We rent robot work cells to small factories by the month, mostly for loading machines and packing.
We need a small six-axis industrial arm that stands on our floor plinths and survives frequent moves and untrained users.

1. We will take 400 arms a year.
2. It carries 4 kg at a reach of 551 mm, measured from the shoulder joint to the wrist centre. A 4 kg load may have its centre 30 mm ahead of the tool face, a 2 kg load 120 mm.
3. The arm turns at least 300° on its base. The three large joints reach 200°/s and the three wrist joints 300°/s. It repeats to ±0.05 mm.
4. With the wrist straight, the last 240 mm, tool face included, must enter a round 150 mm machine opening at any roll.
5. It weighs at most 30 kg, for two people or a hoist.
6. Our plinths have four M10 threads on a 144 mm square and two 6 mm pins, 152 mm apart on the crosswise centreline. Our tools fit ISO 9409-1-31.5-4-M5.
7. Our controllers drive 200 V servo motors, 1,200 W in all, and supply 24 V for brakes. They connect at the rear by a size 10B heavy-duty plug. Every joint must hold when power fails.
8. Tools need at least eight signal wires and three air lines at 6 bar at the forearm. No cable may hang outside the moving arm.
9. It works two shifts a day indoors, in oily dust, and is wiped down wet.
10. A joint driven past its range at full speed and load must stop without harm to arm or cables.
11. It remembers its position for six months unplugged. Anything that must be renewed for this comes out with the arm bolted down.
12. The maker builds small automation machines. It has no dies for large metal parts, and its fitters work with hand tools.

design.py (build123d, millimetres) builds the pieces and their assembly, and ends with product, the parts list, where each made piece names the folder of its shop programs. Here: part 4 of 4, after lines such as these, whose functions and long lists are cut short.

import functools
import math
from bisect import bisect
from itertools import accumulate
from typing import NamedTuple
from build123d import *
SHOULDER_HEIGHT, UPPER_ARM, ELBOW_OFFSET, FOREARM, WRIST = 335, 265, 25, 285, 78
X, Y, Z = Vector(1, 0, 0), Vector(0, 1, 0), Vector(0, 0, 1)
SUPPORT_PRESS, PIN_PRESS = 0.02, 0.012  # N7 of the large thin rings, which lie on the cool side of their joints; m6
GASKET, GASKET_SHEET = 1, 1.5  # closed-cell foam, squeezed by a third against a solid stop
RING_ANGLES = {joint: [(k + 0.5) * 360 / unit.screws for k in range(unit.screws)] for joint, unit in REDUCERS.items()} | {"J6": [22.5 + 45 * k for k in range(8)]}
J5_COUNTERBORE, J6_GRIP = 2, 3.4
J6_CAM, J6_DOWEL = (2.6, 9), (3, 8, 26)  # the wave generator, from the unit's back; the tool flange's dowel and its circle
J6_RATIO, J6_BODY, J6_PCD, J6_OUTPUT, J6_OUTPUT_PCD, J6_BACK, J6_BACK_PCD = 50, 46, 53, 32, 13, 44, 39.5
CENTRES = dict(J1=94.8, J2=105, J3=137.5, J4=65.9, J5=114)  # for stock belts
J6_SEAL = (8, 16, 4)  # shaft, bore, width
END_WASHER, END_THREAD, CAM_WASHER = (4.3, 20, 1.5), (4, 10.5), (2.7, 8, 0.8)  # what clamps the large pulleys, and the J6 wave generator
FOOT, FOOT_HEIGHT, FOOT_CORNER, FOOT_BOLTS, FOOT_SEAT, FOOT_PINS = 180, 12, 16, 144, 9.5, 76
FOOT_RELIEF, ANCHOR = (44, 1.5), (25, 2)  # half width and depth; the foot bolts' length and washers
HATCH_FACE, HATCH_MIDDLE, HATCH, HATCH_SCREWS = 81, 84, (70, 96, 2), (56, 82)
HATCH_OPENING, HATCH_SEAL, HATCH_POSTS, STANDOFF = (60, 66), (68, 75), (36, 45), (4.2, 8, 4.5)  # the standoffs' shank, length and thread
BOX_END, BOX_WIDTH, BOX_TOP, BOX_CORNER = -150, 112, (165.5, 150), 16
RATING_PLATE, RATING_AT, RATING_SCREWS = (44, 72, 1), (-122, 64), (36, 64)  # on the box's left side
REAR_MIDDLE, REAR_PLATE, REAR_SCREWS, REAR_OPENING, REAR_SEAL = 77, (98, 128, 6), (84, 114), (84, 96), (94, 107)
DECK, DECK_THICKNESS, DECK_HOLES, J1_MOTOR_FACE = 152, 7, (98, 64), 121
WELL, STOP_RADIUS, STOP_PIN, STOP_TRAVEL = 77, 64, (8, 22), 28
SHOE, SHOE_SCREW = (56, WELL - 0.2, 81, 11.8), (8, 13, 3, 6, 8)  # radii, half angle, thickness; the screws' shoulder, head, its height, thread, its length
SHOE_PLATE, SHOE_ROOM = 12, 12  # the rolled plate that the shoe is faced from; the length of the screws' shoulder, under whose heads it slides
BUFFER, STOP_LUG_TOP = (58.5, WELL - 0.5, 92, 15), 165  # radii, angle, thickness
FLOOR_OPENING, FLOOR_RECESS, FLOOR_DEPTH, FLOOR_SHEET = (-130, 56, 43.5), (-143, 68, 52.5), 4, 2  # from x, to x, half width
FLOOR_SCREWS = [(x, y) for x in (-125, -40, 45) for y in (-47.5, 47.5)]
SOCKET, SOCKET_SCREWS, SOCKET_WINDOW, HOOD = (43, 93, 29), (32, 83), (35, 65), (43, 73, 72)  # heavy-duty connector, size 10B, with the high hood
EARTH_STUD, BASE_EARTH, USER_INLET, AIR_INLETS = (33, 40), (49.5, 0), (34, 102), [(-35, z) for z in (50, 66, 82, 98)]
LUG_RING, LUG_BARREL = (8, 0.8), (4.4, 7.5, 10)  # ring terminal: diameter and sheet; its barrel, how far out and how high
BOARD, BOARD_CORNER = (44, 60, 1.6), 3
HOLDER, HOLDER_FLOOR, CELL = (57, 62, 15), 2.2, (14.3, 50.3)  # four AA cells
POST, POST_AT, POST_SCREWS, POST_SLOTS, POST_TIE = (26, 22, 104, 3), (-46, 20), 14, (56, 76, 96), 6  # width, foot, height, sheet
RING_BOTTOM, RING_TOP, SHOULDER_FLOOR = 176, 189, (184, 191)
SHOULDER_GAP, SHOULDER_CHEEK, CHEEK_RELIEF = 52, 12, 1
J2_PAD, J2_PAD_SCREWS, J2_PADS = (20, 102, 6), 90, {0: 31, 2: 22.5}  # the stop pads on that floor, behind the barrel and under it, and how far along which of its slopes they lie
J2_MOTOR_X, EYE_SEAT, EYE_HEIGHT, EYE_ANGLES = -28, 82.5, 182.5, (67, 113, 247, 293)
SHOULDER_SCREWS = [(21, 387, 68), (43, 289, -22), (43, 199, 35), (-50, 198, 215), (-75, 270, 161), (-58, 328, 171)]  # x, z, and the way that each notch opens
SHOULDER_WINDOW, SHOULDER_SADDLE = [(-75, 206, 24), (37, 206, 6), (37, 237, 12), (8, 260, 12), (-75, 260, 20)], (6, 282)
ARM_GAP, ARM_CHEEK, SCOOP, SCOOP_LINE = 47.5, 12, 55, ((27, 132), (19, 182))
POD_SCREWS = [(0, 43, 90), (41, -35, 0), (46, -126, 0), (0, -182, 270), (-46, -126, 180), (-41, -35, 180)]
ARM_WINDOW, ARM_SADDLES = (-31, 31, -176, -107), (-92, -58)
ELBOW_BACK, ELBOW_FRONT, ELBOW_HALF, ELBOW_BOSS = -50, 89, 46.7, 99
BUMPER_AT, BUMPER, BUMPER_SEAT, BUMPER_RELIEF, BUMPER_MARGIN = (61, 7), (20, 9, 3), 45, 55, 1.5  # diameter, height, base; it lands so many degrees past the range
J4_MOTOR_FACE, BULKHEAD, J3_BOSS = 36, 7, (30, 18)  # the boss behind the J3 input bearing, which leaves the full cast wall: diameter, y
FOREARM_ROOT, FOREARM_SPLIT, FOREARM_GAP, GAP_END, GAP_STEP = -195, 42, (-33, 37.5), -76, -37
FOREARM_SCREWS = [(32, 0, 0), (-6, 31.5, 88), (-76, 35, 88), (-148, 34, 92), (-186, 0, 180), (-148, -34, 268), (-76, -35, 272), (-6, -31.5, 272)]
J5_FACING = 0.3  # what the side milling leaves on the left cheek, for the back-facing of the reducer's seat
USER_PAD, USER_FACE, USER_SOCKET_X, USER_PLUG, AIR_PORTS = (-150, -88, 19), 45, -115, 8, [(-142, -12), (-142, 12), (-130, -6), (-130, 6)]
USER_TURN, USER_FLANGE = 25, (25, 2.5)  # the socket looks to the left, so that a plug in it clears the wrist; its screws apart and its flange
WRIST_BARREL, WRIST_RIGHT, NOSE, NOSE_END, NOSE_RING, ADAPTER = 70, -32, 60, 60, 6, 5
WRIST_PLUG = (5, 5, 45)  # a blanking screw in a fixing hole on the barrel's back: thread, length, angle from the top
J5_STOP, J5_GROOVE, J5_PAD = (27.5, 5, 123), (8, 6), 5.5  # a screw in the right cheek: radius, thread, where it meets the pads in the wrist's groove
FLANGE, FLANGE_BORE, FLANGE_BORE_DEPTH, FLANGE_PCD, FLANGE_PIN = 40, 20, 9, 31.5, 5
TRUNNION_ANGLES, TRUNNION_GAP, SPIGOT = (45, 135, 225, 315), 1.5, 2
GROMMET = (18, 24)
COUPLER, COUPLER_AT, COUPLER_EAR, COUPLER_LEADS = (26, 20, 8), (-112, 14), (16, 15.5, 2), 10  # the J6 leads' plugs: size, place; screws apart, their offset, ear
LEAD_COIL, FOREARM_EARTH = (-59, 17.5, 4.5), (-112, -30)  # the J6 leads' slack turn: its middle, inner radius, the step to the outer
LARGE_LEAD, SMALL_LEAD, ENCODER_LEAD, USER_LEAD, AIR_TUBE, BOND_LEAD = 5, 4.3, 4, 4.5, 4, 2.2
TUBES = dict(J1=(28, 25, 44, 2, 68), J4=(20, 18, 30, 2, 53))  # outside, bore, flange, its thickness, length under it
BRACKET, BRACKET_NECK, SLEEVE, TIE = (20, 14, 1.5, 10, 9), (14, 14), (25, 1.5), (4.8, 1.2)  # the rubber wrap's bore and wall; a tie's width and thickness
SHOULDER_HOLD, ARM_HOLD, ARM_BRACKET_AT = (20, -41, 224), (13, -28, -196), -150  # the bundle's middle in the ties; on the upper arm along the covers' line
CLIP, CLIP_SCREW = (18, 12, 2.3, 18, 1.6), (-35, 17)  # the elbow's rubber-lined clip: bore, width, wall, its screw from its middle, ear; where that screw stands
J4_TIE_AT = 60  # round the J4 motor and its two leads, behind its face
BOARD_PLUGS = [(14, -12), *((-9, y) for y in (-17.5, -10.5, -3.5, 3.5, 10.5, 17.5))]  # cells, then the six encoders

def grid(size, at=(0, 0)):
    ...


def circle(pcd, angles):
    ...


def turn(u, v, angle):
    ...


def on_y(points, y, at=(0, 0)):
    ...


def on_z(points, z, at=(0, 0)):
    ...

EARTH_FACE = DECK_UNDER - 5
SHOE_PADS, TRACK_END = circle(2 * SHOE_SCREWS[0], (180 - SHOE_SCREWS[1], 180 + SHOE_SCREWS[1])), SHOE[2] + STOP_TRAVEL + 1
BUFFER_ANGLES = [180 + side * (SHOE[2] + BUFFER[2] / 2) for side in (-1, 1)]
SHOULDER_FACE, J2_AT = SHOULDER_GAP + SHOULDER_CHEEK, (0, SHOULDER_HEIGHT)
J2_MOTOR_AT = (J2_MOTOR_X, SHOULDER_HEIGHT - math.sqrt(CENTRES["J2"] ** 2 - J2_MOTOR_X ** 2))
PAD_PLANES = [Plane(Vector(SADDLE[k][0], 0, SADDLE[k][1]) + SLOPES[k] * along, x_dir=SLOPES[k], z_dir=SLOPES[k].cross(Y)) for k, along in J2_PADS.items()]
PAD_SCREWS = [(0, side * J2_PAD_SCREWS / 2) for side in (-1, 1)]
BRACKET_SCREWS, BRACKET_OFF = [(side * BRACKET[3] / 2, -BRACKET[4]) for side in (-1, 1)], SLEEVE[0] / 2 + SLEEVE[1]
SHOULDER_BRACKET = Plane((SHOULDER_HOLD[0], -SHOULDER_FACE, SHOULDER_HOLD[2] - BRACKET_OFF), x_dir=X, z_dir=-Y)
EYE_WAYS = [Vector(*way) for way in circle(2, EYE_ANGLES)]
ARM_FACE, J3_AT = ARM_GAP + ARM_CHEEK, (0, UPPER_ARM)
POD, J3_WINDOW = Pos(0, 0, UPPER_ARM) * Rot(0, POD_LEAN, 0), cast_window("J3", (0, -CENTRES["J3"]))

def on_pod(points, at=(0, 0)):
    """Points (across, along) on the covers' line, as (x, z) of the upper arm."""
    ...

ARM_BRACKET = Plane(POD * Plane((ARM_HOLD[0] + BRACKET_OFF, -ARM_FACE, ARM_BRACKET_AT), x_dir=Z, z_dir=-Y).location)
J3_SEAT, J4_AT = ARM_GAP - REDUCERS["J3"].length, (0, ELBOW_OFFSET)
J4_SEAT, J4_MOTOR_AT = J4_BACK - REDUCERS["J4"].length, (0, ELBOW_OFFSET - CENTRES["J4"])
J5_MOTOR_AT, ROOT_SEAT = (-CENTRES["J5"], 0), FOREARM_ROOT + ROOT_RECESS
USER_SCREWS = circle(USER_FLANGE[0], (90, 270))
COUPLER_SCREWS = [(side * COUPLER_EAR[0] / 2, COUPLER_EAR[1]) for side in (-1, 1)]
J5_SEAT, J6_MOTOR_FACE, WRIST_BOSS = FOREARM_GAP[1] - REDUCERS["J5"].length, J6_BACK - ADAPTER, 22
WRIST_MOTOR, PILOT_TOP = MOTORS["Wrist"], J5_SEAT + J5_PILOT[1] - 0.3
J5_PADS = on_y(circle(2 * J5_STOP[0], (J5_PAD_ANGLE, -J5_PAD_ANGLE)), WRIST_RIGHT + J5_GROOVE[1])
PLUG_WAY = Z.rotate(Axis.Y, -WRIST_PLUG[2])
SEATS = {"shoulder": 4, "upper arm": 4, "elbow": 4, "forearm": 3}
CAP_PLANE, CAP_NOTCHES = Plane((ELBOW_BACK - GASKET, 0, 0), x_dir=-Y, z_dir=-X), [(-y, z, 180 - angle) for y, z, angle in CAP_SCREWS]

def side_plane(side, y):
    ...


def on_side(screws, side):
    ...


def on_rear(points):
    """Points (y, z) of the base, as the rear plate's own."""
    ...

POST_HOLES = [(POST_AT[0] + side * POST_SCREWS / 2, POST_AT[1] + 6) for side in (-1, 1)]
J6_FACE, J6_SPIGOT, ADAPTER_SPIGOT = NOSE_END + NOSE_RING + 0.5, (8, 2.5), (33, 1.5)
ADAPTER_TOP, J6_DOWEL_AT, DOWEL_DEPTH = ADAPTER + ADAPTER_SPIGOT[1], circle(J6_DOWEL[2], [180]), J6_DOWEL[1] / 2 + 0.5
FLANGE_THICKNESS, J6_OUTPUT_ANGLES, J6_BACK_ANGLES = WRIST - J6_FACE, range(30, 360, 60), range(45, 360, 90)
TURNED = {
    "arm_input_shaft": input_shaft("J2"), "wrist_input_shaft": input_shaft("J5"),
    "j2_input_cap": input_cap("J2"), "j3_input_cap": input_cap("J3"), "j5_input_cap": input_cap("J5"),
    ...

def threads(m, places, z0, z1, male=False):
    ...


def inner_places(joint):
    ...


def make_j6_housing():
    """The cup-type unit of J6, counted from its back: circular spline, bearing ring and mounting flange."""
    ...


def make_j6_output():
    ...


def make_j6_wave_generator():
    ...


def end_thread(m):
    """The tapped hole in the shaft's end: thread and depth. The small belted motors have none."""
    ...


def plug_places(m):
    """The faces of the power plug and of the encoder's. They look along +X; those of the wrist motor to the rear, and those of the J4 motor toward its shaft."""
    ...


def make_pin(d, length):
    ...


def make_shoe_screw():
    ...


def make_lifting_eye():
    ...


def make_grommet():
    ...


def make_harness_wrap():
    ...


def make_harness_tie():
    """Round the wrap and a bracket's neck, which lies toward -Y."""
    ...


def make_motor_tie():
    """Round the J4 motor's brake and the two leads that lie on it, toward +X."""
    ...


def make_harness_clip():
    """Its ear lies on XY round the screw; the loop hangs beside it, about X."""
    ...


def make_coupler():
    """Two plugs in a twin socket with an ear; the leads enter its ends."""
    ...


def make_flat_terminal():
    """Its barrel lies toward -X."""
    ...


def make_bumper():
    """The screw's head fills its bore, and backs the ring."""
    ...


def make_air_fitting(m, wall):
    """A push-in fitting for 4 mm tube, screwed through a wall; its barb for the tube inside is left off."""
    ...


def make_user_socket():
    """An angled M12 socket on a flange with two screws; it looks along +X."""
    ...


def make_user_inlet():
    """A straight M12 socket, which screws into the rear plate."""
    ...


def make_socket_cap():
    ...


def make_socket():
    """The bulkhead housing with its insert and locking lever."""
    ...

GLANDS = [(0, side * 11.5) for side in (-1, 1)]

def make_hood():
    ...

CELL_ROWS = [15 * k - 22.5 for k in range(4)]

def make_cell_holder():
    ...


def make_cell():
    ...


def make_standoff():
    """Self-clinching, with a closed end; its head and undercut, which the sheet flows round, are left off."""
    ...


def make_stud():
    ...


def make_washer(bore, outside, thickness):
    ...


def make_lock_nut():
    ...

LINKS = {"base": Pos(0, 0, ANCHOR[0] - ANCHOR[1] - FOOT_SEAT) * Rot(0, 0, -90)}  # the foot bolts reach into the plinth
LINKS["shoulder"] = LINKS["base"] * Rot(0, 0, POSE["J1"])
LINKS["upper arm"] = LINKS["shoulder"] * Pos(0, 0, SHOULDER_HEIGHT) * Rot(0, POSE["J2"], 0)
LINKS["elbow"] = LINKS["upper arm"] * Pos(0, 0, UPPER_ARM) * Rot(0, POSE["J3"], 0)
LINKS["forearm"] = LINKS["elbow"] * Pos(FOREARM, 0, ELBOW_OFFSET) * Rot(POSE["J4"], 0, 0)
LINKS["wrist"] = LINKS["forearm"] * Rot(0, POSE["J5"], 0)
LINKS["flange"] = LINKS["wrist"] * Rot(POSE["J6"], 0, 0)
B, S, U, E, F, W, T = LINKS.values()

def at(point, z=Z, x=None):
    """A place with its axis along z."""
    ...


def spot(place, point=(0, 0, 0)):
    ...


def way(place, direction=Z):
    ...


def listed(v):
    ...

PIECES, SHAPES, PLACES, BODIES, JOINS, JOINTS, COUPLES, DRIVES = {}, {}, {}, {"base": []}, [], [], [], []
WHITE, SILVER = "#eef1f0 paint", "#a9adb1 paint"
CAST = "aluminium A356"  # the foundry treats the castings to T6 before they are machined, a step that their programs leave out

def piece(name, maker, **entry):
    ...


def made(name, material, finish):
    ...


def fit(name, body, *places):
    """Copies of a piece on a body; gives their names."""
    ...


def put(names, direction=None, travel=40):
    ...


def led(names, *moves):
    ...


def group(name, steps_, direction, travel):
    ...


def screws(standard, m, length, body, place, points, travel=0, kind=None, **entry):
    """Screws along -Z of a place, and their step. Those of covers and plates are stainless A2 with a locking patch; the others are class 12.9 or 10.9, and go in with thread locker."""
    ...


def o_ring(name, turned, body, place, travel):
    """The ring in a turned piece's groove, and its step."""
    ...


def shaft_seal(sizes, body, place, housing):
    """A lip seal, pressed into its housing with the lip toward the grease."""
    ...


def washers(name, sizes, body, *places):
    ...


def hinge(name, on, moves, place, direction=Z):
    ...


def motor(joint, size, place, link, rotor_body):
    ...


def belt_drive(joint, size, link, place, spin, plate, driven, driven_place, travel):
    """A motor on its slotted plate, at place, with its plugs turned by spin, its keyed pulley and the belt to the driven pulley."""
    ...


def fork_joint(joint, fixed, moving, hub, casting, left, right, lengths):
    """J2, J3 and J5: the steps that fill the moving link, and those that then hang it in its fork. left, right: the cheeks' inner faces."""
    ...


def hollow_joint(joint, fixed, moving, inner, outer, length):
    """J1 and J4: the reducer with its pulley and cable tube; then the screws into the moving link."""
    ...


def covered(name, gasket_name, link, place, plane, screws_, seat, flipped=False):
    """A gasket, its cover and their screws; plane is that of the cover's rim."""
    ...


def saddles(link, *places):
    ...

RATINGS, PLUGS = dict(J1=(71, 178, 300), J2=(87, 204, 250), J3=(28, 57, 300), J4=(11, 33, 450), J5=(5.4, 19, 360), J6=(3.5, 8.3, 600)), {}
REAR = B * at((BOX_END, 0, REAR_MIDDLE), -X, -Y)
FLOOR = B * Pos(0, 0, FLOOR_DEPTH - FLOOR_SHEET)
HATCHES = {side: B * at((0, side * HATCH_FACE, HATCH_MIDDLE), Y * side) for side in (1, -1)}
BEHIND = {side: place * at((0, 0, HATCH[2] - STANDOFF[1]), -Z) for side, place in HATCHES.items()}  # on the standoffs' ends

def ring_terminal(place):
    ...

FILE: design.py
def first_stop():
    """The two buffers are greased, tucked under the well's lip and pressed down until they snap behind its kerbs. Between them the shoe with its pin slides under the heads of two shoulder screws."""
    deck = B * Pos(0, 0, DECK)
    shoe = fit(made("Stop shoe", "alloy steel 42CrMo4", "zinc steel"), "base", deck * Rot(0, 0, 180))
    pin = piece("Stop pin", lambda: make_pin(STOP_PIN[0] + PIN_PRESS, STOP_PIN[1]), bought="hardened dowel pin ISO 8734 {} m6 x {}".format(*STOP_PIN), material="bearing steel 100Cr6", finish="steel")
    pin = fit(pin, "base", deck * Pos(-STOP_RADIUS, 0, 0))
    JOINS.append([pin[0], shoe[0], "press"])
    d, _, _, m, length = SHOE_SCREW
    guide = piece("Shoe screw", make_shoe_screw, bought=f"low-head shoulder screw {d} x {SHOE_ROOM}, M{m}", material="alloy steel 42CrMo4", finish="blackened steel", threads=threads(m, [(0, 0)], 0, -length, True))
    buffers = [led(fit(made("Stop buffer", "rubber PU", "black rubber"), "base", deck * Pos(0, 0, -1) * Rot(0, 0, angle)), way(deck, Vector(*turn(-12, 0, angle + side * (BUFFER[2] / 2 - 4)))), Z * 40)
               for side, angle in zip((-1, 1), BUFFER_ANGLES)]
    JOINS.extend([step["put"][0], "Base-1", "snap"] for step in buffers)
    return [*buffers, *group("stop shoe", [put(shoe), put(pin, Z, 20)], Z, 30), put(fit(guide, "base", *(deck * Pos(*p) for p in SHOE_PADS)), Z, 35)]

def first_axis():
    base = fit(made("Base", CAST, SILVER), "base", B)
    inner = B * at((0, 0, DECK), -Z)
    unit, ring_screws, wheel, seat = hollow_joint("J1", "base", "shoulder", inner, S * at((0, 0, DECK), -Z), 30)
    unit += [put(fit(made("Cable cowl", "PA12", "white plastic"), "shoulder", S), Z, 20), put(fit(made("Shoulder", CAST, WHITE), "shoulder", S), Z, 50), ring_screws,
             screws("ISO4762", 8, 12, "shoulder", S * at((STOP_RADIUS, 0, RING_BOTTOM), -Z), [(0, 0)], kind="Stop screw")]
    lug = B * at((*BASE_EARTH, EARTH_FACE), -Z, -Y)
    ready = [screws("ISO4026", 8, 8, "base", B * Pos(0, 0, DECK - 1), grid(DECK_HOLES), 30, "Deck plug"), *first_stop(),
             put(ring_terminal(lug), -Z, 20), screws("ISO4762", 4, 6, "base", lug * Pos(0, 0, LUG_RING[1]), [(0, 0)], 160, "Earth screw")]
    return [put(base), *ready, *group("shoulder unit", unit, Z, 90), screws("ISO4762", 4, 16, "base", inner * Pos(0, 0, DECK_THICKNESS), inner_places("J1"), 170),
            *belt_drive("J1", "400 W", "base", B * at((-CENTRES["J1"], 0, J1_MOTOR_FACE), Z, Y), 0, "Large motor plate", wheel, seat, 160)]


def second_axis():
    arm = fit(made("Upper arm", CAST, WHITE), "upper arm", U)
    filling, hanging, wheel, seat = fork_joint("J2", "shoulder", "upper arm", (S * Pos(0, 0, SHOULDER_HEIGHT), U), arm[0], SHOULDER_GAP, -SHOULDER_GAP, (30, 25, 12))
    pads = []
    for place in (S * plane.location for plane in PAD_PLANES):
        pads += [put(fit(made("Stop pad", "rubber PU", "#d5d8da plastic"), "shoulder", place), way(place), 30), screws("ISO7380", 4, 12, "shoulder", place * Pos(0, 0, J2_PAD[2]), PAD_SCREWS)]
    return [*pads, *group("upper arm unit", [put(arm), *filling], way(U), 140), *hanging,
            *belt_drive("J2", "400 W", "shoulder", S * at(on_y([J2_MOTOR_AT], SHOULDER_FACE)[0], Y), 180, "Large motor plate", wheel, seat, 140)]


def third_axis():
    elbow = fit(made("Elbow", CAST, WHITE), "elbow", E)
    filling, hanging, wheel, seat = fork_joint("J3", "upper arm", "elbow", (U * Pos(0, 0, UPPER_ARM), E), elbow[0], ARM_GAP, -ARM_GAP, (20, 25, 12))
    bumper = piece("Bumper", make_bumper, bought="urethane stop bumper {} x {}, 95 Shore A, on a bonded steel washer".format(*BUMPER), material="TPU", finish="black rubber")
    for side in (1, -1):
        stop = E * at(on_y([BUMPER_AT], side * BUMPER_SEAT)[0], Y * side)
        hanging += [put(fit(bumper, "elbow", stop), way(stop), 25), screws("ISO4762", 6, 12, "elbow", stop * Pos(0, 0, BUMPER[2]), [(0, 0)], kind="Bumper screw")]
    return [*group("elbow unit", [put(elbow), *filling], way(U), 130), *hanging,
            *belt_drive("J3", "200 W", "upper arm", U * POD * at((0, ARM_FACE, -CENTRES["J3"]), Y), 90, "Large motor plate", wheel, seat, 120)]


def fourth_axis():
    inner = E * at((J4_SEAT, *J4_AT), -X, Z)
    unit, ring_screws, wheel, seat = hollow_joint("J4", "elbow", "forearm", inner, F * at((J4_SEAT - FOREARM, 0, 0), -X, Z), 25)
    unit += [put(fit(made("Forearm", CAST, WHITE), "forearm", F), way(F, X), 30), ring_screws]
    return [*group("forearm unit", unit, way(F, X), 70), screws("ISO4762", 3, 12, "elbow", inner * Pos(0, 0, BULKHEAD), inner_places("J4"), 125),
            *belt_drive("J4", "100 W", "elbow", E * at((J4_MOTOR_FACE, *J4_MOTOR_AT), X, Y), 90, "J4 motor plate", wheel, seat, 125)]


def last_axis():
    """The cartridge in the wrist's nose: motor, adapter with its seal, the wave generator clamped against the shaft's shoulder, reducer; then the dowelled tool flange."""
    face, back, name = W * at((J6_MOTOR_FACE, 0, 0), X, -Y), W * at((J6_BACK, 0, 0), X, -Y), "cup strain wave reducer size 11, 50:1, crossed-roller bearing"
    out, steel = T * at((J6_BACK, 0, 0), X, Z), dict(bought=name, material="alloy steel 42CrMo4")
    parts = motor("J6", "Wrist", face, "wrist", "J6 input")
    adapter = fit(made("Motor adapter", "aluminium 6061-T6", "aluminium"), "wrist", face)
    unit = (fit(piece("J6 circular spline", make_j6_housing, **steel, finish="#8c9094 paint", grams=130, threads=threads(2, circle(J6_BACK_PCD, J6_BACK_ANGLES), 0, 7)), "wrist", back)
            + fit(piece("J6 flexspline", make_j6_output, **steel, finish="steel", grams=65, threads=threads(3, circle(J6_OUTPUT_PCD, J6_OUTPUT_ANGLES), J6_FACE - J6_BACK, J6_FACE - J6_BACK - 8)), "flange", out)
            + fit(piece("J6 wave generator", make_j6_wave_generator, **steel, finish="steel", grams=20), "J6 input", back))
    hinge("J6", "wrist", "flange", back * Pos(0, 0, 16))
    hinge("J6 input", "wrist", "J6 input", face)
    COUPLES.append({"follows": "J6 input", "drive": "J6", "ratio": -J6_RATIO, "between": [unit[2], unit[1]], "unit": True})
    top, cam = face * Pos(0, 0, ADAPTER_TOP), back * Pos(0, 0, J6_CAM[1])
    cartridge = [put(parts), put(adapter, way(face), 25), screws("ISO10642", 2, 12, "wrist", top, circle(WRIST_MOTOR.pcd, TRUNNION_ANGLES)),
                 put(shaft_seal(J6_SEAL, "wrist", top * Rot(180, 0, 0), adapter[0]), way(face), 20), put(unit[2:], way(face), 15), washers("Cam washer", CAM_WASHER, "J6 input", cam),
                 screws("ISO7380", end_thread(WRIST_MOTOR)[0], 6, "J6 input", cam * Pos(0, 0, CAM_WASHER[2]), [(0, 0)]),
                 o_ring("Adapter", TURNED["motor_adapter"], "wrist", face, 80), put(unit[:2], way(face), 25), screws("ISO10642", 2, 10, "wrist", face * at((0, 0, 0), -Z), circle(J6_BACK_PCD, J6_BACK_ANGLES), 80)]
    tool = out * Pos(0, 0, J6_FACE - J6_BACK)
    dowel = fit(piece("Flange dowel", lambda: make_pin(*J6_DOWEL[:2]), bought="ISO2338 {}x{}".format(*J6_DOWEL), finish="steel"), "flange", tool * Pos(*J6_DOWEL_AT[0], -J6_DOWEL[1] / 2))
    return [*group("J6 unit", cartridge, way(face), 100), screws("ISO4762", 2.5, 8, "wrist", back * Pos(0, 0, NOSE_END - J6_BACK + J6_GRIP), circle(J6_PCD, RING_ANGLES["J6"])),
            put(dowel, way(face), 12), put(fit(made("Tool flange", "stainless steel 303", "stainless steel"), "flange", tool), way(face), 20),
            screws("ISO4762", 3, 8, "flange", tool * Pos(0, 0, FLANGE_THICKNESS - FLANGE_BORE_DEPTH), circle(J6_OUTPUT_PCD, J6_OUTPUT_ANGLES))]


def fifth_axis():
    """The wrist is hung in its fork first. The J6 cartridge follows, and its leads are drawn out through the trunnion as it slides in."""
    wrist = fit(made("Wrist", CAST, WHITE), "wrist", W)
    filling, hanging, wheel, seat = fork_joint("J5", "forearm", "wrist", (F, W), wrist[0], FOREARM_GAP[1], FOREARM_GAP[0], (20, 12, 8))
    pad = piece("Wrist stop pad", lambda: make_pin(J5_GROOVE[0] - 0.1, J5_PAD), bought=f"urethane buffer {J5_GROOVE[0]} x {J5_PAD}, 95 Shore A", material="TPU", finish="black rubber")
    pads = fit(pad, "wrist", *(W * at(p, -Y) for p in J5_PADS))
    JOINS.extend([name, wrist[0], "glue"] for name in pads)
    stop = screws("ISO4762", J5_STOP[1], 14, "forearm", F * at((-J5_STOP[0], -FOREARM_SPLIT, 0), -Y), [(0, 0)], kind="Stop screw")
    plug = screws("ISO4026", *WRIST_PLUG[:2], "wrist", W * at(PLUG_WAY * (WRIST_BARREL / 2), PLUG_WAY, Y), [(0, 0)], kind="Wrist plug")
    built, fitting = group("wrist unit", [put(wrist), plug, *filling, put(pads, way(W, -Y), 15)], way(F, X), 90)
    return [built, led(fitting["put"], way(F, -Y) * (2 * J5_FACING), way(F, X) * fitting["travel"]), *hanging, stop, *last_axis(),
            *belt_drive("J5", "50 W", "forearm", F * at(on_y([J5_MOTOR_AT], FOREARM_SPLIT)[0], Y, Z), -90, "J5 motor plate", wheel, seat, 100)]


def services():
    """What the harness ends at and is held by. It is threaded after these steps, with the joints at mid-travel, and before the plates and covers go on."""
    nickel = dict(material="brass C360", finish="nickel")
    port = piece("Air port", lambda: make_air_fitting(6, 8), bought="push-in fitting M6 for 4 mm tube, with a barb behind", material="brass C360", finish="blackened steel", threads=threads(6, [(0, 0)], 0, -8, True))
    inlet = piece("Air inlet", lambda: make_air_fitting(5, 8), bought="push-in fitting M5 for 4 mm tube, with a barb behind", **nickel, threads=threads(5, [(0, 0)], 0, -8, True))
    user = piece("User socket", make_user_socket, bought="angled M12 socket on a two-hole flange, 12 poles, 30 V 1.5 A", material="PA6", finish="black plastic", grams=20,
                 threads=[{"male": True, "d": 12, "pitch": 1, "from": [16, 0, USER_PLUG], "to": [24, 0, USER_PLUG]}])
    straight = piece("User inlet", make_user_inlet, bought="straight M12 panel socket, 12 poles, 30 V 1.5 A", **nickel, grams=16, threads=threads(12, [(0, 0)], 0, -8, True) + threads(12, [(0, 0)], 5, 13, True))
    cap = piece("Socket cap", make_socket_cap, bought="M12 protective cap", **nickel, threads=threads(12, [(0, 0)], 0, 8))
    capped = lambda body, place: put(fit(cap, body, place), way(place), 20)
    grommet = fit(piece("Grommet", make_grommet, bought="split cable grommet {1} x {0}".format(*GROMMET), material="rubber NBR", finish="black rubber"), "forearm", F * at((ROOT_SEAT + TUBES["J4"][3], 0, 0), X))
    pad, plugs, earth = F * Pos(USER_SOCKET_X, 0, USER_FACE) * Rot(0, 0, USER_TURN), *(F * at(p, -Y) for p in on_y([COUPLER_AT, FOREARM_EARTH], -FOREARM_SPLIT))
    coupler = piece("Coupler", make_coupler, bought="twin in-line connector on a foot, with keyed plugs: 6 poles 250 V 3 A, and 6 poles with screen", material="PA6", finish="black plastic", grams=6)
    order = [put(fit(port, "forearm", *(F * Pos(*p) for p in on_z(AIR_PORTS, USER_FACE))), way(F), 20),
             put(fit(user, "forearm", pad), way(pad), 20), screws("ISO4762", 3, 8, "forearm", pad * Pos(0, 0, USER_FLANGE[1]), USER_SCREWS, 25), capped("forearm", pad * at((16, 0, USER_PLUG), X)),
             led(grommet, way(F, X) * 34, way(F, Y) * -80), put(fit(coupler, "forearm", plugs), way(plugs), 20), screws("ISO4762", 3, 6, "forearm", plugs * Pos(0, 0, COUPLER_EAR[2]), COUPLER_SCREWS),
             put(fit(piece("Forearm earth terminal", make_flat_terminal, bought="ring terminal M3 for 1.5 mm2", material="copper", finish="tin"), "forearm", earth), way(earth), 15),
             screws("ISO4762", 3, 5, "forearm", earth * Pos(0, 0, LUG_RING[1]), [(0, 0)], kind="Earth screw")]
    JOINS.append([grommet[0], "Forearm-1", "press"])  # it is wrapped round the harness first

    outside = REAR * Pos(0, 0, REAR_PLATE[2])
    connector = dict(bought="heavy-duty connector set size 10B, 42 poles and earth, 250 V 10 A: bulkhead housing with gasket and lever, high hood with two glands", material="aluminium A380", finish="#54595e paint")
    socket = fit(piece("Socket", make_socket, **connector, grams=190), "base", outside) + fit(piece("Hood", make_hood, **connector, grams=230), "base", outside * Pos(0, 0, SOCKET[2]))
    lug, nut = REAR * at((*on_rear([EARTH_STUD])[0], GASKET), -Z, Y), piece("Lock nut", make_lock_nut, bought="ISO10511 M4")
    boss = outside * Pos(*on_rear([USER_INLET])[0])
    panel = [put(fit(made("Rear plate", "aluminium 6061-T6", SILVER), "base", REAR)), put(fit(straight, "base", boss), way(boss), 20), capped("base", boss * Pos(0, 0, 5)),
             put(socket, way(REAR), 20), screws("ISO4762", 4, 8, "base", outside * Pos(0, 0, 4), grid(SOCKET_SCREWS), 130, "Cover screw"),
             put(fit(inlet, "base", *(outside * Pos(*p) for p in on_rear(AIR_INLETS))), way(REAR), 20),
             screws("ISO4762", 4, 12, "base", outside, on_rear([EARTH_STUD]), kind="Earth screw"), put(ring_terminal(lug), way(lug), 15), put(fit(nut, "base", lug * Pos(0, 0, LUG_RING[1])), way(lug), 15),
             put(fit(made("Rear gasket", "foam", "black rubber"), "base", REAR * Pos(0, 0, (GASKET - GASKET_SHEET) / 2)), -way(REAR), 20)]
    order += [*group("rear panel", panel, way(REAR), 30), screws("ISO7380", 4, 12, "base", outside, grid(REAR_SCREWS))]

    top = FLOOR * Pos(0, 0, FLOOR_SHEET)
    plate = fit(made("Bottom plate", "steel DC01", "zinc steel"), "base", FLOOR)  # bedded in liquid gasket
    studs = fit(piece("Stud", make_stud, bought="STUD M4x12"), "base", *(FLOOR * Pos(*p) for p in POST_HOLES))
    JOINS.extend([stud, plate[0], "press"] for stud in studs)  # self-clinching: the sheet flows under their heads
    floor = [put(plate), put(studs, -Z, 15), put(fit(made("Harness post", "mild steel S235", "zinc steel"), "base", top * Pos(*POST_AT)), Z, 30), put(fit(nut, "base", *(top * Pos(*p, POST[3]) for p in POST_HOLES)), Z, 15)]
    return order + [*group("bottom panel", floor, -Z, 120), screws("ISO7380", 3, 6, "base", FLOOR * at((0, 0, 0), -Z), [(x, -y) for x, y in FLOOR_SCREWS])]


def holds():
    """Each link clamps the harness where it enters, ahead of the leads to its own motor. The harness is wrapped and tied as it is threaded."""
    nylon, order = dict(material="PA6", finish="black plastic", flexible=True), []
    wrap = piece("Harness wrap", make_harness_wrap, bought=f"self-fusing rubber tape {BRACKET_NECK[1]} wide", material="rubber EPDM", finish="black rubber")
    tie = piece("Harness tie", make_harness_tie, bought=f"cable tie {TIE[0]} x 160", **nylon)
    for name, link, plane, hold in (("Shoulder", "shoulder", SHOULDER_BRACKET, at(SHOULDER_HOLD, -Y, X)), ("Arm", "upper arm", ARM_BRACKET, POD * at(ARM_HOLD, Z, Y))):
        foot, hold = LINKS[link] * plane.location, LINKS[link] * hold
        bracket = fit(made(f"{name} harness bracket", "steel DC01", "zinc steel"), link, foot)
        tape, ties = fit(wrap, link, hold), fit(tie, link, *(hold * Pos(0, 0, side * (TIE[0] + 1) / 2) for side in (-1, 1)))
        JOINS.extend([band, held[0], "tie"] for band in ties for held in (bracket, tape))
        sideways = [way(foot) * 1, way(foot, Y) * 7.5, way(foot, X) * 32] * (name == "Arm")
        order += [led(bracket, *sideways, way(foot) * 60), screws("ISO4762", 3, 6, link, foot * Pos(0, 0, BRACKET[2]), BRACKET_SCREWS), {"put": tape, "in_place": "wound"}, {"put": ties, "in_place": "tied"}]
    lug = E * at((ELBOW_BACK, *CLIP_SCREW), -X, Z)
    clip = piece("Harness clip", make_harness_clip, bought="rubber-lined P-clip DIN 3016 {} x {}".format(*CLIP), material="steel DC01", finish="zinc steel", grams=9)
    band = fit(piece("Motor tie", make_motor_tie, bought=f"heat-stabilised cable tie {TIE[0]} x 200", **nylon), "elbow", PLACES["100 W motor brake"][0] * Pos(0, 0, -J4_TIE_AT))
    JOINS.append([band[0], "100 W motor brake-1", "tie"])
    return order + [put(fit(clip, "elbow", lug), way(lug), 40), screws("ISO4762", 4, 10, "elbow", lug * Pos(0, 0, CLIP[4]), [(0, 0)]), {"put": band, "in_place": "tied"}]


def hatch(side):
    """The left hatch carries the backup cells and the right one their board, so that both come out with the arm bolted down."""
    place, inside = HATCHES[side], BEHIND[side]
    plate = fit(made("Hatch", "aluminium 5052-H32", SILVER), "base", place)
    standoff = piece("Standoff", make_standoff, bought=f"blind self-clinching standoff M3 x {STANDOFF[1]}", material="mild steel S235", finish=SILVER, threads=threads(3, [(0, 0)], STANDOFF[1], STANDOFF[1] - STANDOFF[2]))
    posts = fit(standoff, "base", *(inside * Pos(*p, -STANDOFF[1]) for p in grid(HATCH_POSTS)))
    JOINS.extend([post, plate[0], "press"] for post in posts)  # clinched
    unit = [put(plate), put(posts, way(place), 15)]
    if side > 0:
        holder = fit(piece("Cell holder", make_cell_holder, bought="holder for 4 AA cells in series, with leads and plug", material="PP", finish="black plastic", grams=18), "base", inside)
        cells = fit(piece("Backup cell", make_cell, bought="lithium primary cell FR6 (AA) 1.5 V 3 Ah", material="steel DC01", finish="steel", grams=15), "base",
                    *(inside * at((-(-1) ** k * CELL[1] / 2, y, 9.5), X * (-1) ** k) for k, y in enumerate(CELL_ROWS)))
        JOINS.extend([cell, holder[0], "snap"] for cell in cells)  # the holder's contact springs, which press on their ends, are left off
        unit += [put(holder, way(inside), 20), screws("ISO10642", 3, 6, "base", inside * Pos(0, 0, HOLDER_FLOOR), grid(HATCH_POSTS), 25), put(cells, way(inside), 25)]
    else:
        unit += [put(fit(made("Battery board", "FR4", "green"), "base", inside), way(inside), 20), screws("ISO7380", 3, 5, "base", inside * Pos(0, 0, BOARD[2]), grid(HATCH_POSTS))]
    return [put(fit(made("Hatch gasket", "foam", "dark grey rubber"), "base", place * Pos(0, 0, -(GASKET + GASKET_SHEET) / 2)), way(place), 20),
            *group(f"{'left' if side > 0 else 'right'} hatch", unit, way(place), 40), screws("ISO7380", 3, 8, "base", place * Pos(0, 0, HATCH[2]), grid(HATCH_SCREWS))]


def closing():
    order = saddles("shoulder", S * at(on_y([SHOULDER_SADDLE], -SHOULDER_FACE)[0], -Y, Z)) + saddles("upper arm", *(U * POD * at((0, -ARM_FACE, along), -Y, Z) for along in ARM_SADDLES))
    for side, name in ((1, "Left"), (-1, "Right")):
        order += covered(f"{name} shoulder cover", "Shoulder gasket", "shoulder", S, side_plane(side, SHOULDER_FACE + GASKET), on_side(SHOULDER_SCREWS, side), SEATS["shoulder"], side < 0)
        order += covered("Upper arm cover", "Upper arm gasket", "upper arm", U * POD * Rot(0, 0, 90 - 90 * side), side_plane(1, ARM_FACE + GASKET), on_side(POD_SCREWS, 1), SEATS["upper arm"])
        order += covered("Forearm cover", "Forearm gasket", "forearm", F * Rot(90 - 90 * side, 0, 0), side_plane(1, FOREARM_SPLIT + GASKET), on_side(FOREARM_SCREWS, 1), SEATS["forearm"])
        order += hatch(side)
    order += covered("Elbow cap", "Elbow gasket", "elbow", E, CAP_PLANE, CAP_NOTCHES, SEATS["elbow"])
    label = B * at(on_y([RATING_AT], BOX_WIDTH / 2)[0], Y)
    order += [put(fit(made("Rating plate", "aluminium 5052-H32", "aluminium"), "base", label), way(label), 20), screws("ISO7380", 2.5, 6, "base", label * Pos(0, 0, RATING_PLATE[2]), grid(RATING_SCREWS))]
    eye = piece("Lifting eye", make_lifting_eye, bought="lifting eye bolt M6", material="stainless steel 304", finish="stainless steel", threads=threads(6, [(0, 0)], 0, -11, True))
    for out in EYE_WAYS:
        place = S * at(out * EYE_SEAT + Z * EYE_HEIGHT, out, Z.cross(out) if out.X > 0 else Z)
        order += [put(fit(eye, "shoulder", place), way(place), 25)]
    washer = piece("Foot washer", lambda: make_washer(10.5, 20, ANCHOR[1]), bought="ISO7089 M10")
    feet = grid((FOOT_BOLTS, FOOT_BOLTS))
    for foot in feet:
        outward = way(B, Vector(*foot).normalized()) * 420
        bolt = screws("ISO7380", 10, ANCHOR[0], "base", B * Pos(0, 0, FOOT_SEAT + ANCHOR[1]), [foot], kind="Foot bolt", hosted=True)["put"]
        order += [led(fit(washer, "base", B * Pos(*foot, FOOT_SEAT)), Z * 5, outward), led(bolt, Z * 30, outward)]
    return order


def copies(name):
    shape = SHAPES[name]()
    return [place * shape for place in PLACES[name]]


# ---------------------------------------------------------------- harness

# The bundle's middle line, from under the J1 tube to the forearm's root. It is clamped at the post, the two brackets, the elbow's clip and the forearm's grommet;
# the cowl, the bushes and the saddles only guide it. Between two clamps lies one joint, and there the leads have no sheath: their fine-stranded ETFE cores and
# twisted pairs lie loose and greased in a braided sleeve, which bears 720 degrees a metre either way. From mid-travel, J1 twists 170 degrees in 365 mm,
# J2 113 in 250, J3 100 in 315, and J4 170 in 440, most of it a slack turn in the elbow. The sleeves, the post's ties and the plugs at the motors are left off
CLIP_MIDDLE = (ELBOW_BACK - CLIP[4] + CLIP[2] + CLIP[0] / 2, CLIP_SCREW[0] + CLIP[3])
ARM_RUN = on_y(on_pod([(0, -29), (0, 11), (0, 25)], ARM_HOLD[::2]), ARM_HOLD[1])
TRUNK = {"base": [(0, 0, 22)],
         "shoulder": [(0, 0, 191), (26, 0, 216), (SHOULDER_HOLD[0], -30, SHOULDER_HOLD[2]), (SHOULDER_HOLD[0], -73, SHOULDER_HOLD[2]), (SHOULDER_SADDLE[0], -77.5, 266), (SHOULDER_SADDLE[0], -77.5, 298), (0, -84, SHOULDER_HEIGHT)],
         "upper arm": [(0, ARM_HOLD[1], 0), *ARM_RUN, (-15, -71, 119), (-4, -71, 222), (0, -75, UPPER_ARM)],
         "elbow": [(0, -24, 0), (*CLIP_MIDDLE, -9), (*CLIP_MIDDLE, 38), (26, 6, 58), (26, -33, 14), (26, 5, -8), (-62, 9, -4), (-53, 14, 46), (28, *J4_AT)],
         "forearm": [(-176, 0, 0)]}
TRUNK_LINE = [(link, point) for link, points in TRUNK.items() for point in points]


def strand(radius, angle, count=None):
    """The first corners of a cable that lies beside the middle line."""
    points = [spot(LINKS[link], p) for link, p in TRUNK_LINE]
    ways = [(q - p).normalized() for p, q in zip(points, points[1:])]
    offset = way(S, Vector(*turn(radius, 0, angle)))
    corners = [("base", points[0] + offset)]
    for (link, _), p, a, b in zip(TRUNK_LINE[1:count], points[1:], ways, ways[1:] + ways[-1:]):
        mitre = (a + b).normalized()
        corner = offset - a * (offset.dot(mitre) / a.dot(mitre))
        corners.append((link, p + corner))
        offset = corner - b * corner.dot(b)
    return corners


def through(link, *points):
    return [(link, spot(LINKS[link], p)) for p in points]


def cable(d, finish, corners, radius=0):
    """A cable through corners, each rounded to more than three diameters."""
    points = [p for _, p in corners]
    ways = [(q - p).normalized() for p, q in zip(points, points[1:])]
    stations = [[corners[0][0], listed(points[0]), listed(ways[0])]]
    for (link, p), a, b in zip(corners[1:], ways, ways[1:]):
        lead = max((radius or 3.3 * d) * math.tan(math.radians(a.get_angle(b)) / 2), 2)
        stations += [[link, listed(p - a * lead), listed(a)], [link, listed(p + b * lead), listed(b)]]
    return {"d": d, "finish": finish, "through": stations + [[corners[-1][0], listed(points[-1]), listed(ways[-1])]]}


def plugged(joint, k, link, run):
    face, out = PLUGS[joint][k]
    return [(link, face + out * run), (link, face)]


def coupler_end(k, end):
    """Where the J6 power lead, or with k its encoder lead, enters the coupler: end is -1 from the harness, 1 from the motor."""
    return Vector(COUPLER_AT[0] + end * COUPLER[0] / 2, -FOREARM_SPLIT - COUPLER[2] / 2, COUPLER_AT[1] + (0.5 - k) * COUPLER_LEADS)


def wrist_lead(k):
    """A lead of the J6 motor. It turns off the motor in the wrist's side opening, comes out along the J5 axis and lies in one slack turn under the right cover, so that 250 mm of it share the joint's twist.
    Like the bundle between its clamps it has no sheath: its cores lie loose and greased in a braided sleeve."""
    middle, r, start = LEAD_COIL[0], LEAD_COIL[1] + (1 - k) * LEAD_COIL[2], coupler_end(k, 1)
    low, high = -FOREARM_SPLIT - 2.5, -FOREARM_SPLIT - 8
    coil = [(middle + r, low, r), (middle + r, low - 1, -r), (middle - r, low - 3, -r), (middle - r, high, r), (middle + r + 4, high, r)]
    face, out = PLUGS["J6"][k]
    corner = face + out * (3.4 * SMALL_LEAD)
    return through("forearm", start, start + X * 6, (middle - LEAD_COIL[1], low, r), *coil) + [("forearm", corner + way(W, Y) * (high + plug_places(WRIST_MOTOR)[k][0])), ("wrist", corner), ("wrist", face)]

def harness():
    insert, side, cables = BOX_END - REAR_PLATE[2] + 5, 45.5, []
    inner, outer, finishes = 5.7, 9.9, ("orange rubber", "green rubber")  # the bundle's two rings round the user's lead
    dipped = lambda x, y, z: through("base", (x, y, z), (x, y, TRUNK["base"][0][2]))
    from_socket = lambda z: through("base", (insert, -4, z), (insert + 17, -4, z), (insert + 17, side, z)) + dipped(z - 72, side, z)
    back_in = lambda k: plugged("J2", k, "shoulder", 3.35 * LARGE_LEAD)
    branches = {  # the power and brake lead's diameter, the ring, its and the encoder lead's places there, corners shared, the way on
        "J2": (LARGE_LEAD, outer, (270, 300), 5, lambda k: [("shoulder", back_in(k)[0][1] - way(S, Y) * 35), *back_in(k)]),
        "J3": (LARGE_LEAD, outer, (240, 210), 11, lambda k: plugged("J3", k, "upper arm", 8)),
        "J4": (SMALL_LEAD, outer, (60, 90), 16, lambda k: plugged("J4", k, "elbow", 46)),
        "J5": (SMALL_LEAD, inner, (0, 45), None, lambda k: plugged("J5", k, "forearm", 18)),
        "J6": (SMALL_LEAD, inner, (90, 135), None, lambda k: through("forearm", coupler_end(k, -1) - X * 21, coupler_end(k, -1)))}
    z = 56
    for power, radius, angles, count, onward in branches.values():
        for k, d in enumerate((power, ENCODER_LEAD)):
            cables.append(cable(d, finishes[k], from_socket(z) + strand(radius, angles[k], count) + onward(k)))
            z += 4.6
    cables += [cable(d, finishes[k], wrist_lead(k)) for k, d in enumerate((SMALL_LEAD, ENCODER_LEAD))]
    barrel_, out, length = LUG_BARREL
    terminal = Vector(FOREARM_EARTH[0] + 2 - out - length, -FOREARM_SPLIT - barrel_ / 2, FOREARM_EARTH[1])
    cables.append(cable(BOND_LEAD, "yellow plastic", from_socket(z + 4) + strand(7.7, 22.5) + through("forearm", (-152, terminal.Y, -10), terminal - X * 14, terminal)))
    cables.append(cable(USER_LEAD, "grey rubber", through("base", (insert + 3, *USER_INLET)) + dipped(-24, *USER_INLET) + strand(0, 0) + through("forearm", (-156, 0, 22.5), (USER_SOCKET_X, 0, 22.5), (USER_SOCKET_X, 0, USER_FACE - 7.5))))
    for k, ((y, z), (px, py)) in enumerate(zip(AIR_INLETS, AIR_PORTS)):
        rise = [(px, py, 20)] if k < 2 else [(-152, py, 23.5), (px, py, 23.5)]
        cables.append(cable(AIR_TUBE, "blue plastic", through("base", (insert + 3, y, z)) + dipped(5 * k - 24, y, z) + strand(inner, 180 + 45 * k) + through("forearm", *rise, (px, py, USER_FACE - 8))))
    for k, d in enumerate((LARGE_LEAD, ENCODER_LEAD)):
        x = insert + 17 - 3.5 * k
        cables.append(cable(d, finishes[k], through("base", (insert, 6, 52 + 56 * k), (x, 6, 52 + 56 * k)) + through("base", (x, side - 2, 40)) + plugged("J1", k, "base", 20)))
    hatch_lead = lambda side, x, y, z, run: [("base", spot(BEHIND[side], (x, y, z + h))) for h in (0, run)]
    for k, (x, y) in enumerate(BOARD_PLUGS[1:]):  # each hangs in a loop, which lets the hatch be drawn out
        lane = 3 + 3 * k
        cables.append(cable(1.6, "red plastic", hatch_lead(-1, x, -y, BOARD[2] + 0.1, 14) + through("base", (lane, -59, HATCH_MIDDLE + y), (lane, -52, 17 + 2 * (5 - k)),
                      (insert + 14, -45, 19 + 2 * (5 - k)), (insert + 14, -12, 63 - 3 * k), (insert, -12, 63 - 3 * k))))
    cables.append(cable(2.4, "red plastic", hatch_lead(1, HOLDER[0] / 2 - 1.5, 0, HOLDER[2], 12) + through("base", (44, 20, 22), (44, -20, 22)) + hatch_lead(-1, *BOARD_PLUGS[0], BOARD[2] + 0.1, 28)[::-1]))
    (_, out, height), (y, z), (ex, ey) = LUG_BARREL, EARTH_STUD, BASE_EARTH
    cables.append(cable(2.5, "yellow plastic", through("base", (insert, 0, 48), (insert + 21, 0, 48), (insert + 23.5, 22, 25), (insert + 28, y + 3, 25), (insert + 28, y + 3, z + out), (BOX_END - GASKET + height, y, z + out))))
    cables.append(cable(2.5, "yellow plastic", through("base", (insert, -13, 107), (insert + 14, -13, 107), (insert + 14, -42, 107), (20, -42, 107), (ex, ey - out, 107), (ex, ey - out, EARTH_FACE - height))))
    hood = BOX_END - REAR_PLATE[2] - SOCKET[2] - HOOD[2] - 15
    for k, (_, z) in enumerate(GLANDS):
        end = hood - 52 - 22 * k
        cables.append(cable(13, "black rubber", through("base", (hood, 0, REAR_MIDDLE + z), (end, 0, REAR_MIDDLE + z), (end - 8, 0, 0)), 50 + 20 * k))
    return cables


if __name__ == "__main__":
    order = first_axis() + second_axis() + third_axis() + fourth_axis() + fifth_axis() + services() + holds() + closing()
    assembly = Compound(children=[
        *copies("Base"),  # Base
        *copies("J1 cable tube"),  # J1 cable tube
        *copies("Shoulder"),  # Shoulder
        *copies("Stop shoe"),  # Stop shoe
        *copies("Stop buffer"),  # Stop buffer
        *copies("Large motor plate"),  # Large motor plate
        *copies("Upper arm"),  # Upper arm
        *copies("Arm input shaft"),  # Arm input shaft
        *copies("J2 input cap"),  # J2 input cap
        *copies("Arm trunnion"),  # Arm trunnion
        *copies("Stop pad"),  # Stop pad
        *copies("Elbow"),  # Elbow
        *copies("J3 input cap"),  # J3 input cap
        *copies("J4 cable tube"),  # J4 cable tube
        *copies("Forearm"),  # Forearm
        *copies("J4 motor plate"),  # J4 motor plate
        *copies("Wrist"),  # Wrist
        *copies("Wrist input shaft"),  # Wrist input shaft
        *copies("J5 input cap"),  # J5 input cap
        *copies("Wrist trunnion"),  # Wrist trunnion
        *copies("Motor adapter"),  # Motor adapter
        *copies("Tool flange"),  # Tool flange
        *copies("J5 motor plate"),  # J5 motor plate
        *copies("Rear plate"),  # Rear plate
        *copies("Rear gasket"),  # Rear gasket
        *copies("Bottom plate"),  # Bottom plate
        *copies("Harness post"),  # Harness post
        *copies("Cable saddle"),  # Cable saddle
        *copies("Cable cowl"),  # Cable cowl
        *copies("Shoulder harness bracket"),  # Shoulder harness bracket
        *copies("Arm harness bracket"),  # Arm harness bracket
        *copies("Shoulder gasket"),  # Shoulder gasket
        *copies("Left shoulder cover"),  # Left shoulder cover
        *copies("Upper arm gasket"),  # Upper arm gasket
        *copies("Upper arm cover"),  # Upper arm cover
        *copies("Forearm gasket"),  # Forearm gasket
        *copies("Forearm cover"),  # Forearm cover
        *copies("Hatch"),  # Hatch
        *copies("Hatch gasket"),  # Hatch gasket
        *copies("Right shoulder cover"),  # Right shoulder cover
        *copies("Battery board"),  # Battery board
        *copies("Elbow gasket"),  # Elbow gasket
        *copies("Elbow cap"),  # Elbow cap
        *copies("Rating plate"),  # Rating plate
        *copies("J1 circular spline"),  # J1 circular spline
        *copies("J1 flexspline"),  # J1 flexspline
        *copies("J1 wave generator"),  # J1 wave generator
        *copies("Pulley 34T bore 38"),  # Pulley 34T bore 38
        *copies("Deck plug M8x8"),  # Deck plug M8x8
        *copies("Stop pin"),  # Stop pin
        *copies("Shoe screw"),  # Shoe screw
        *copies("Earth terminal"),  # Earth terminal
        *copies("400 W motor stator"),  # 400 W motor stator
        *copies("400 W motor rotor"),  # 400 W motor rotor
        *copies("400 W motor brake"),  # 400 W motor brake
        *copies("400 W motor encoder"),  # 400 W motor encoder
        *copies("Motor pulley 26T bore 14"),  # Motor pulley 26T bore 14
        *copies("End washer"),  # End washer
        *copies("Key 5x14"),  # Key 5x14
        *copies("J1 belt"),  # J1 belt
        *copies("Bearing 6800 inner ring"),  # Bearing 6800 inner ring
        *copies("Bearing 6800 outer ring"),  # Bearing 6800 outer ring
        *copies("Bearing 6808 inner ring"),  # Bearing 6808 inner ring
        *copies("Bearing 6808 outer ring"),  # Bearing 6808 outer ring
        *copies("J2 circular spline"),  # J2 circular spline
        *copies("J2 flexspline"),  # J2 flexspline
        *copies("J2 wave generator"),  # J2 wave generator
        *copies("Bearing 6902 inner ring"),  # Bearing 6902 inner ring
        *copies("Bearing 6902 outer ring"),  # Bearing 6902 outer ring
        *copies("Snap ring 28"),  # Snap ring 28
        *copies("Shaft seal 15x24x7"),  # Shaft seal 15x24x7
        *copies("Key 4x10"),  # Key 4x10
        *copies("J2 cap O ring"),  # J2 cap O ring
        *copies("Arm cable bush"),  # Arm cable bush
        *copies("Pulley 26T bore 12"),  # Pulley 26T bore 12
        *copies("J2 belt"),  # J2 belt
        *copies("J3 circular spline"),  # J3 circular spline
        *copies("J3 flexspline"),  # J3 flexspline
        *copies("J3 wave generator"),  # J3 wave generator
        *copies("J3 cap O ring"),  # J3 cap O ring
        *copies("Bumper"),  # Bumper
        *copies("200 W motor stator"),  # 200 W motor stator
        *copies("200 W motor rotor"),  # 200 W motor rotor
        *copies("200 W motor brake"),  # 200 W motor brake
        *copies("200 W motor encoder"),  # 200 W motor encoder
        *copies("J3 belt"),  # J3 belt
        *copies("J4 circular spline"),  # J4 circular spline
        *copies("J4 flexspline"),  # J4 flexspline
        *copies("J4 wave generator"),  # J4 wave generator
        *copies("Pulley 40T bore 25"),  # Pulley 40T bore 25
        *copies("100 W motor stator"),  # 100 W motor stator
        *copies("100 W motor rotor"),  # 100 W motor rotor
        *copies("100 W motor brake"),  # 100 W motor brake
        *copies("100 W motor encoder"),  # 100 W motor encoder
        *copies("Motor pulley 32T bore 8"),  # Motor pulley 32T bore 8
        *copies("Key 2x6"),  # Key 2x6
        *copies("J4 belt"),  # J4 belt
        *copies("Bearing 685 inner ring"),  # Bearing 685 inner ring
        *copies("Bearing 685 outer ring"),  # Bearing 685 outer ring
        *copies("Bearing 6805 inner ring"),  # Bearing 6805 inner ring
        *copies("Bearing 6805 outer ring"),  # Bearing 6805 outer ring
        *copies("J5 circular spline"),  # J5 circular spline
        *copies("J5 flexspline"),  # J5 flexspline
        *copies("J5 wave generator"),  # J5 wave generator
        *copies("Bearing 688 inner ring"),  # Bearing 688 inner ring
        *copies("Bearing 688 outer ring"),  # Bearing 688 outer ring
        *copies("Snap ring 16"),  # Snap ring 16
        *copies("Shaft seal 8x12x3"),  # Shaft seal 8x12x3
        *copies("J5 cap O ring"),  # J5 cap O ring
        *copies("Wrist plug M5x5"),  # Wrist plug M5x5
        *copies("Cable bush"),  # Cable bush
        *copies("Pulley 24T bore 6"),  # Pulley 24T bore 6
        *copies("Motor pulley 24T bore 8"),  # Motor pulley 24T bore 8
        *copies("Wrist stop pad"),  # Wrist stop pad
        *copies("Wrist motor stator"),  # Wrist motor stator
        *copies("Wrist motor rotor"),  # Wrist motor rotor
        *copies("Wrist motor brake"),  # Wrist motor brake
        *copies("Wrist motor encoder"),  # Wrist motor encoder
        *copies("J6 circular spline"),  # J6 circular spline
        *copies("J6 flexspline"),  # J6 flexspline
        *copies("J6 wave generator"),  # J6 wave generator
        *copies("Shaft seal 8x16x4"),  # Shaft seal 8x16x4
        *copies("Cam washer"),  # Cam washer
        *copies("Adapter O ring"),  # Adapter O ring
        *copies("Flange dowel"),  # Flange dowel
        *copies("50 W motor stator"),  # 50 W motor stator
        *copies("50 W motor rotor"),  # 50 W motor rotor
        *copies("50 W motor brake"),  # 50 W motor brake
        *copies("50 W motor encoder"),  # 50 W motor encoder
        *copies("J5 belt"),  # J5 belt
        *copies("Air port"),  # Air port
        *copies("Air inlet"),  # Air inlet
        *copies("User socket"),  # User socket
        *copies("User inlet"),  # User inlet
        *copies("Socket cap"),  # Socket cap
        *copies("Grommet"),  # Grommet
        *copies("Harness wrap"),  # Harness wrap
        *copies("Harness tie"),  # Harness tie
        *copies("Harness clip"),  # Harness clip
        *copies("Motor tie"),  # Motor tie
        *copies("Coupler"),  # Coupler
        *copies("Forearm earth terminal"),  # Forearm earth terminal
        *copies("Socket"),  # Socket
        *copies("Hood"),  # Hood
        *copies("Lock nut"),  # Lock nut
        *copies("Stud"),  # Stud
        *copies("Standoff"),  # Standoff
        *copies("Cell holder"),  # Cell holder
        *copies("Backup cell"),  # Backup cell
        *copies("Lifting eye"),  # Lifting eye
        *copies("Foot washer"),  # Foot washer
        *copies("Foot bolt M10x25"),  # Foot bolt M10x25
        *copies("Set screw M4x6"),  # Set screw M4x6
        *copies("Screw M4x30"),  # Screw M4x30
        *copies("Stop screw M8x12"),  # Stop screw M8x12
        *copies("Earth screw M4x6"),  # Earth screw M4x6
        *copies("Screw M4x16"),  # Screw M4x16
        *copies("Button screw M4x10"),  # Button screw M4x10
        *copies("Screw M4x10"),  # Screw M4x10
        *copies("Screw M4x25"),  # Screw M4x25
        *copies("Countersunk screw M4x12"),  # Countersunk screw M4x12
        *copies("Button screw M4x12"),  # Button screw M4x12
        *copies("Screw M3x20"),  # Screw M3x20
        *copies("Ring screw M3x20"),  # Ring screw M3x20
        *copies("Screw M3x25"),  # Screw M3x25
        *copies("Bumper screw M6x12"),  # Bumper screw M6x12
        *copies("Set screw M3x5"),  # Set screw M3x5
        *copies("Screw M3x12"),  # Screw M3x12
        *copies("Set screw M3x4"),  # Set screw M3x4
        *copies("Screw M3x10"),  # Screw M3x10
        *copies("Screw M3x8"),  # Screw M3x8
        *copies("Countersunk screw M3x12"),  # Countersunk screw M3x12
        *copies("Countersunk screw M3x8"),  # Countersunk screw M3x8
        *copies("Stop screw M5x14"),  # Stop screw M5x14
        *copies("Countersunk screw M2x12"),  # Countersunk screw M2x12
        *copies("Button screw M2.5x6"),  # Button screw M2.5x6
        *copies("Countersunk screw M2x10"),  # Countersunk screw M2x10
        *copies("Screw M2.5x8"),  # Screw M2.5x8
        *copies("Screw M3x6"),  # Screw M3x6
        *copies("Earth screw M3x5"),  # Earth screw M3x5
        *copies("Cover screw M4x8"),  # Cover screw M4x8
        *copies("Earth screw M4x12"),  # Earth screw M4x12
        *copies("Button screw M3x6"),  # Button screw M3x6
        *copies("Cover screw M3x10"),  # Cover screw M3x10
        *copies("Cover screw M3x8"),  # Cover screw M3x8
        *copies("Countersunk screw M3x6"),  # Countersunk screw M3x6
        *copies("Button screw M3x8"),  # Button screw M3x8
        *copies("Button screw M3x5"),  # Button screw M3x5
    ])

    product = {
        "name": "Six-axis industrial arm, 4 kg, 551 mm",
        "yearly": 400,
        "pieces": PIECES,
        "bodies": BODIES,
        "joins": JOINS,
        # The ranges are the controller's. Just past them J1 meets its buffered shoe, J2 the pads on the fork's floor, J3 its bumpers, and J5 the pads in the wrist's groove.
        "joints": JOINTS,
        "couples": COUPLES,
        "drives": DRIVES,
        # Load diagram, which J5 sets: 4 kg with its centre within 40 mm of the flange, 3 kg within 80, 2 kg within 160
        "tools": [{"on": "Tool flange-1", "at": listed(spot(T, (WRIST, 0, 0))), "payload_kg": 4}],
        "carries": [{"on": ["Tool flange-1"], "newtons": 40}],
        # Rails. From the controller's cabinet, which holds their fuses, through the hood's two cables and 39 of the socket's 42 poles:
        #   motor power, 3 x 200 V from six servo drives: J1 and J2 2.4 A (7.2 A peak), J3 1.5 A (4.5 A), on 0.5 mm2 cores; J4 1.1 A (3.3 A), J5 and J6 0.8 A (2.4 A), on 0.25 mm2;
        #   brakes, 24 V, 0.3 A each from the drives' brake outputs with one return, on a pair in each motor's orange power lead;
        #   encoders, 5 V, 0.6 A in all, with their six serial pairs to the drives' feedback inputs, in the green leads;
        #   earth, in yellow leads of 1.5 mm2 to the studs of rear plate and base and through the arm to the forearm, and in a core of each power lead to its motor, which earths the link that carries it;
        #   the J6 motor's own two leads plug into the coupler under the right forearm cover.
        # Encoder backup: 6 V from four cells in series, 3.7 V and 0.3 mA after the board's fuse and regulator, by a red lead for each axis that joins its green one behind the socket.
        # The user's own: 24 V, 1 A on nine cores of the grey lead between the two M12 sockets, and four blue air tubes at 6 bar.
        # The stop button is the controller's: its two channels take the drives' torque off and drop the brakes' 24 V.
        "cables": harness(),
        "order": order,
        "show": [{"move": {"J1": 75, "J2": -30, "J3": -25, "J5": 55}, "seconds": 1.2},
                 {"move": {"J1": 120, "J2": 15, "J3": 0, "J5": -15, "J6": 180}, "seconds": 1.2},
                 {"move": {"J1": 34, "J2": -37, "J3": -40, "J4": 105, "J5": 25, "J6": -180}, "seconds": 1.5},
                 {"move": {"J1": -55, "J2": 10, "J3": -15, "J4": -60, "J5": 5, "J6": 90}, "seconds": 1.4},
                 {"move": {"J1": 0, "J2": 0, "J3": 0, "J4": 0, "J5": 0, "J6": 0}, "seconds": 1}],
        "stands": False,
        "mounted": ["Base-1", *(f"Foot bolt M10x25-{k}" for k in range(1, 5))],
        "part_of": "work cell",
        "spec": {"grams": 24000, "volts": 200, "watts": 1200, "mates": [["Tool flange-1", "PCD 31.5"], ["Base-1", f"holes {FOOT_BOLTS}"]]},
    }
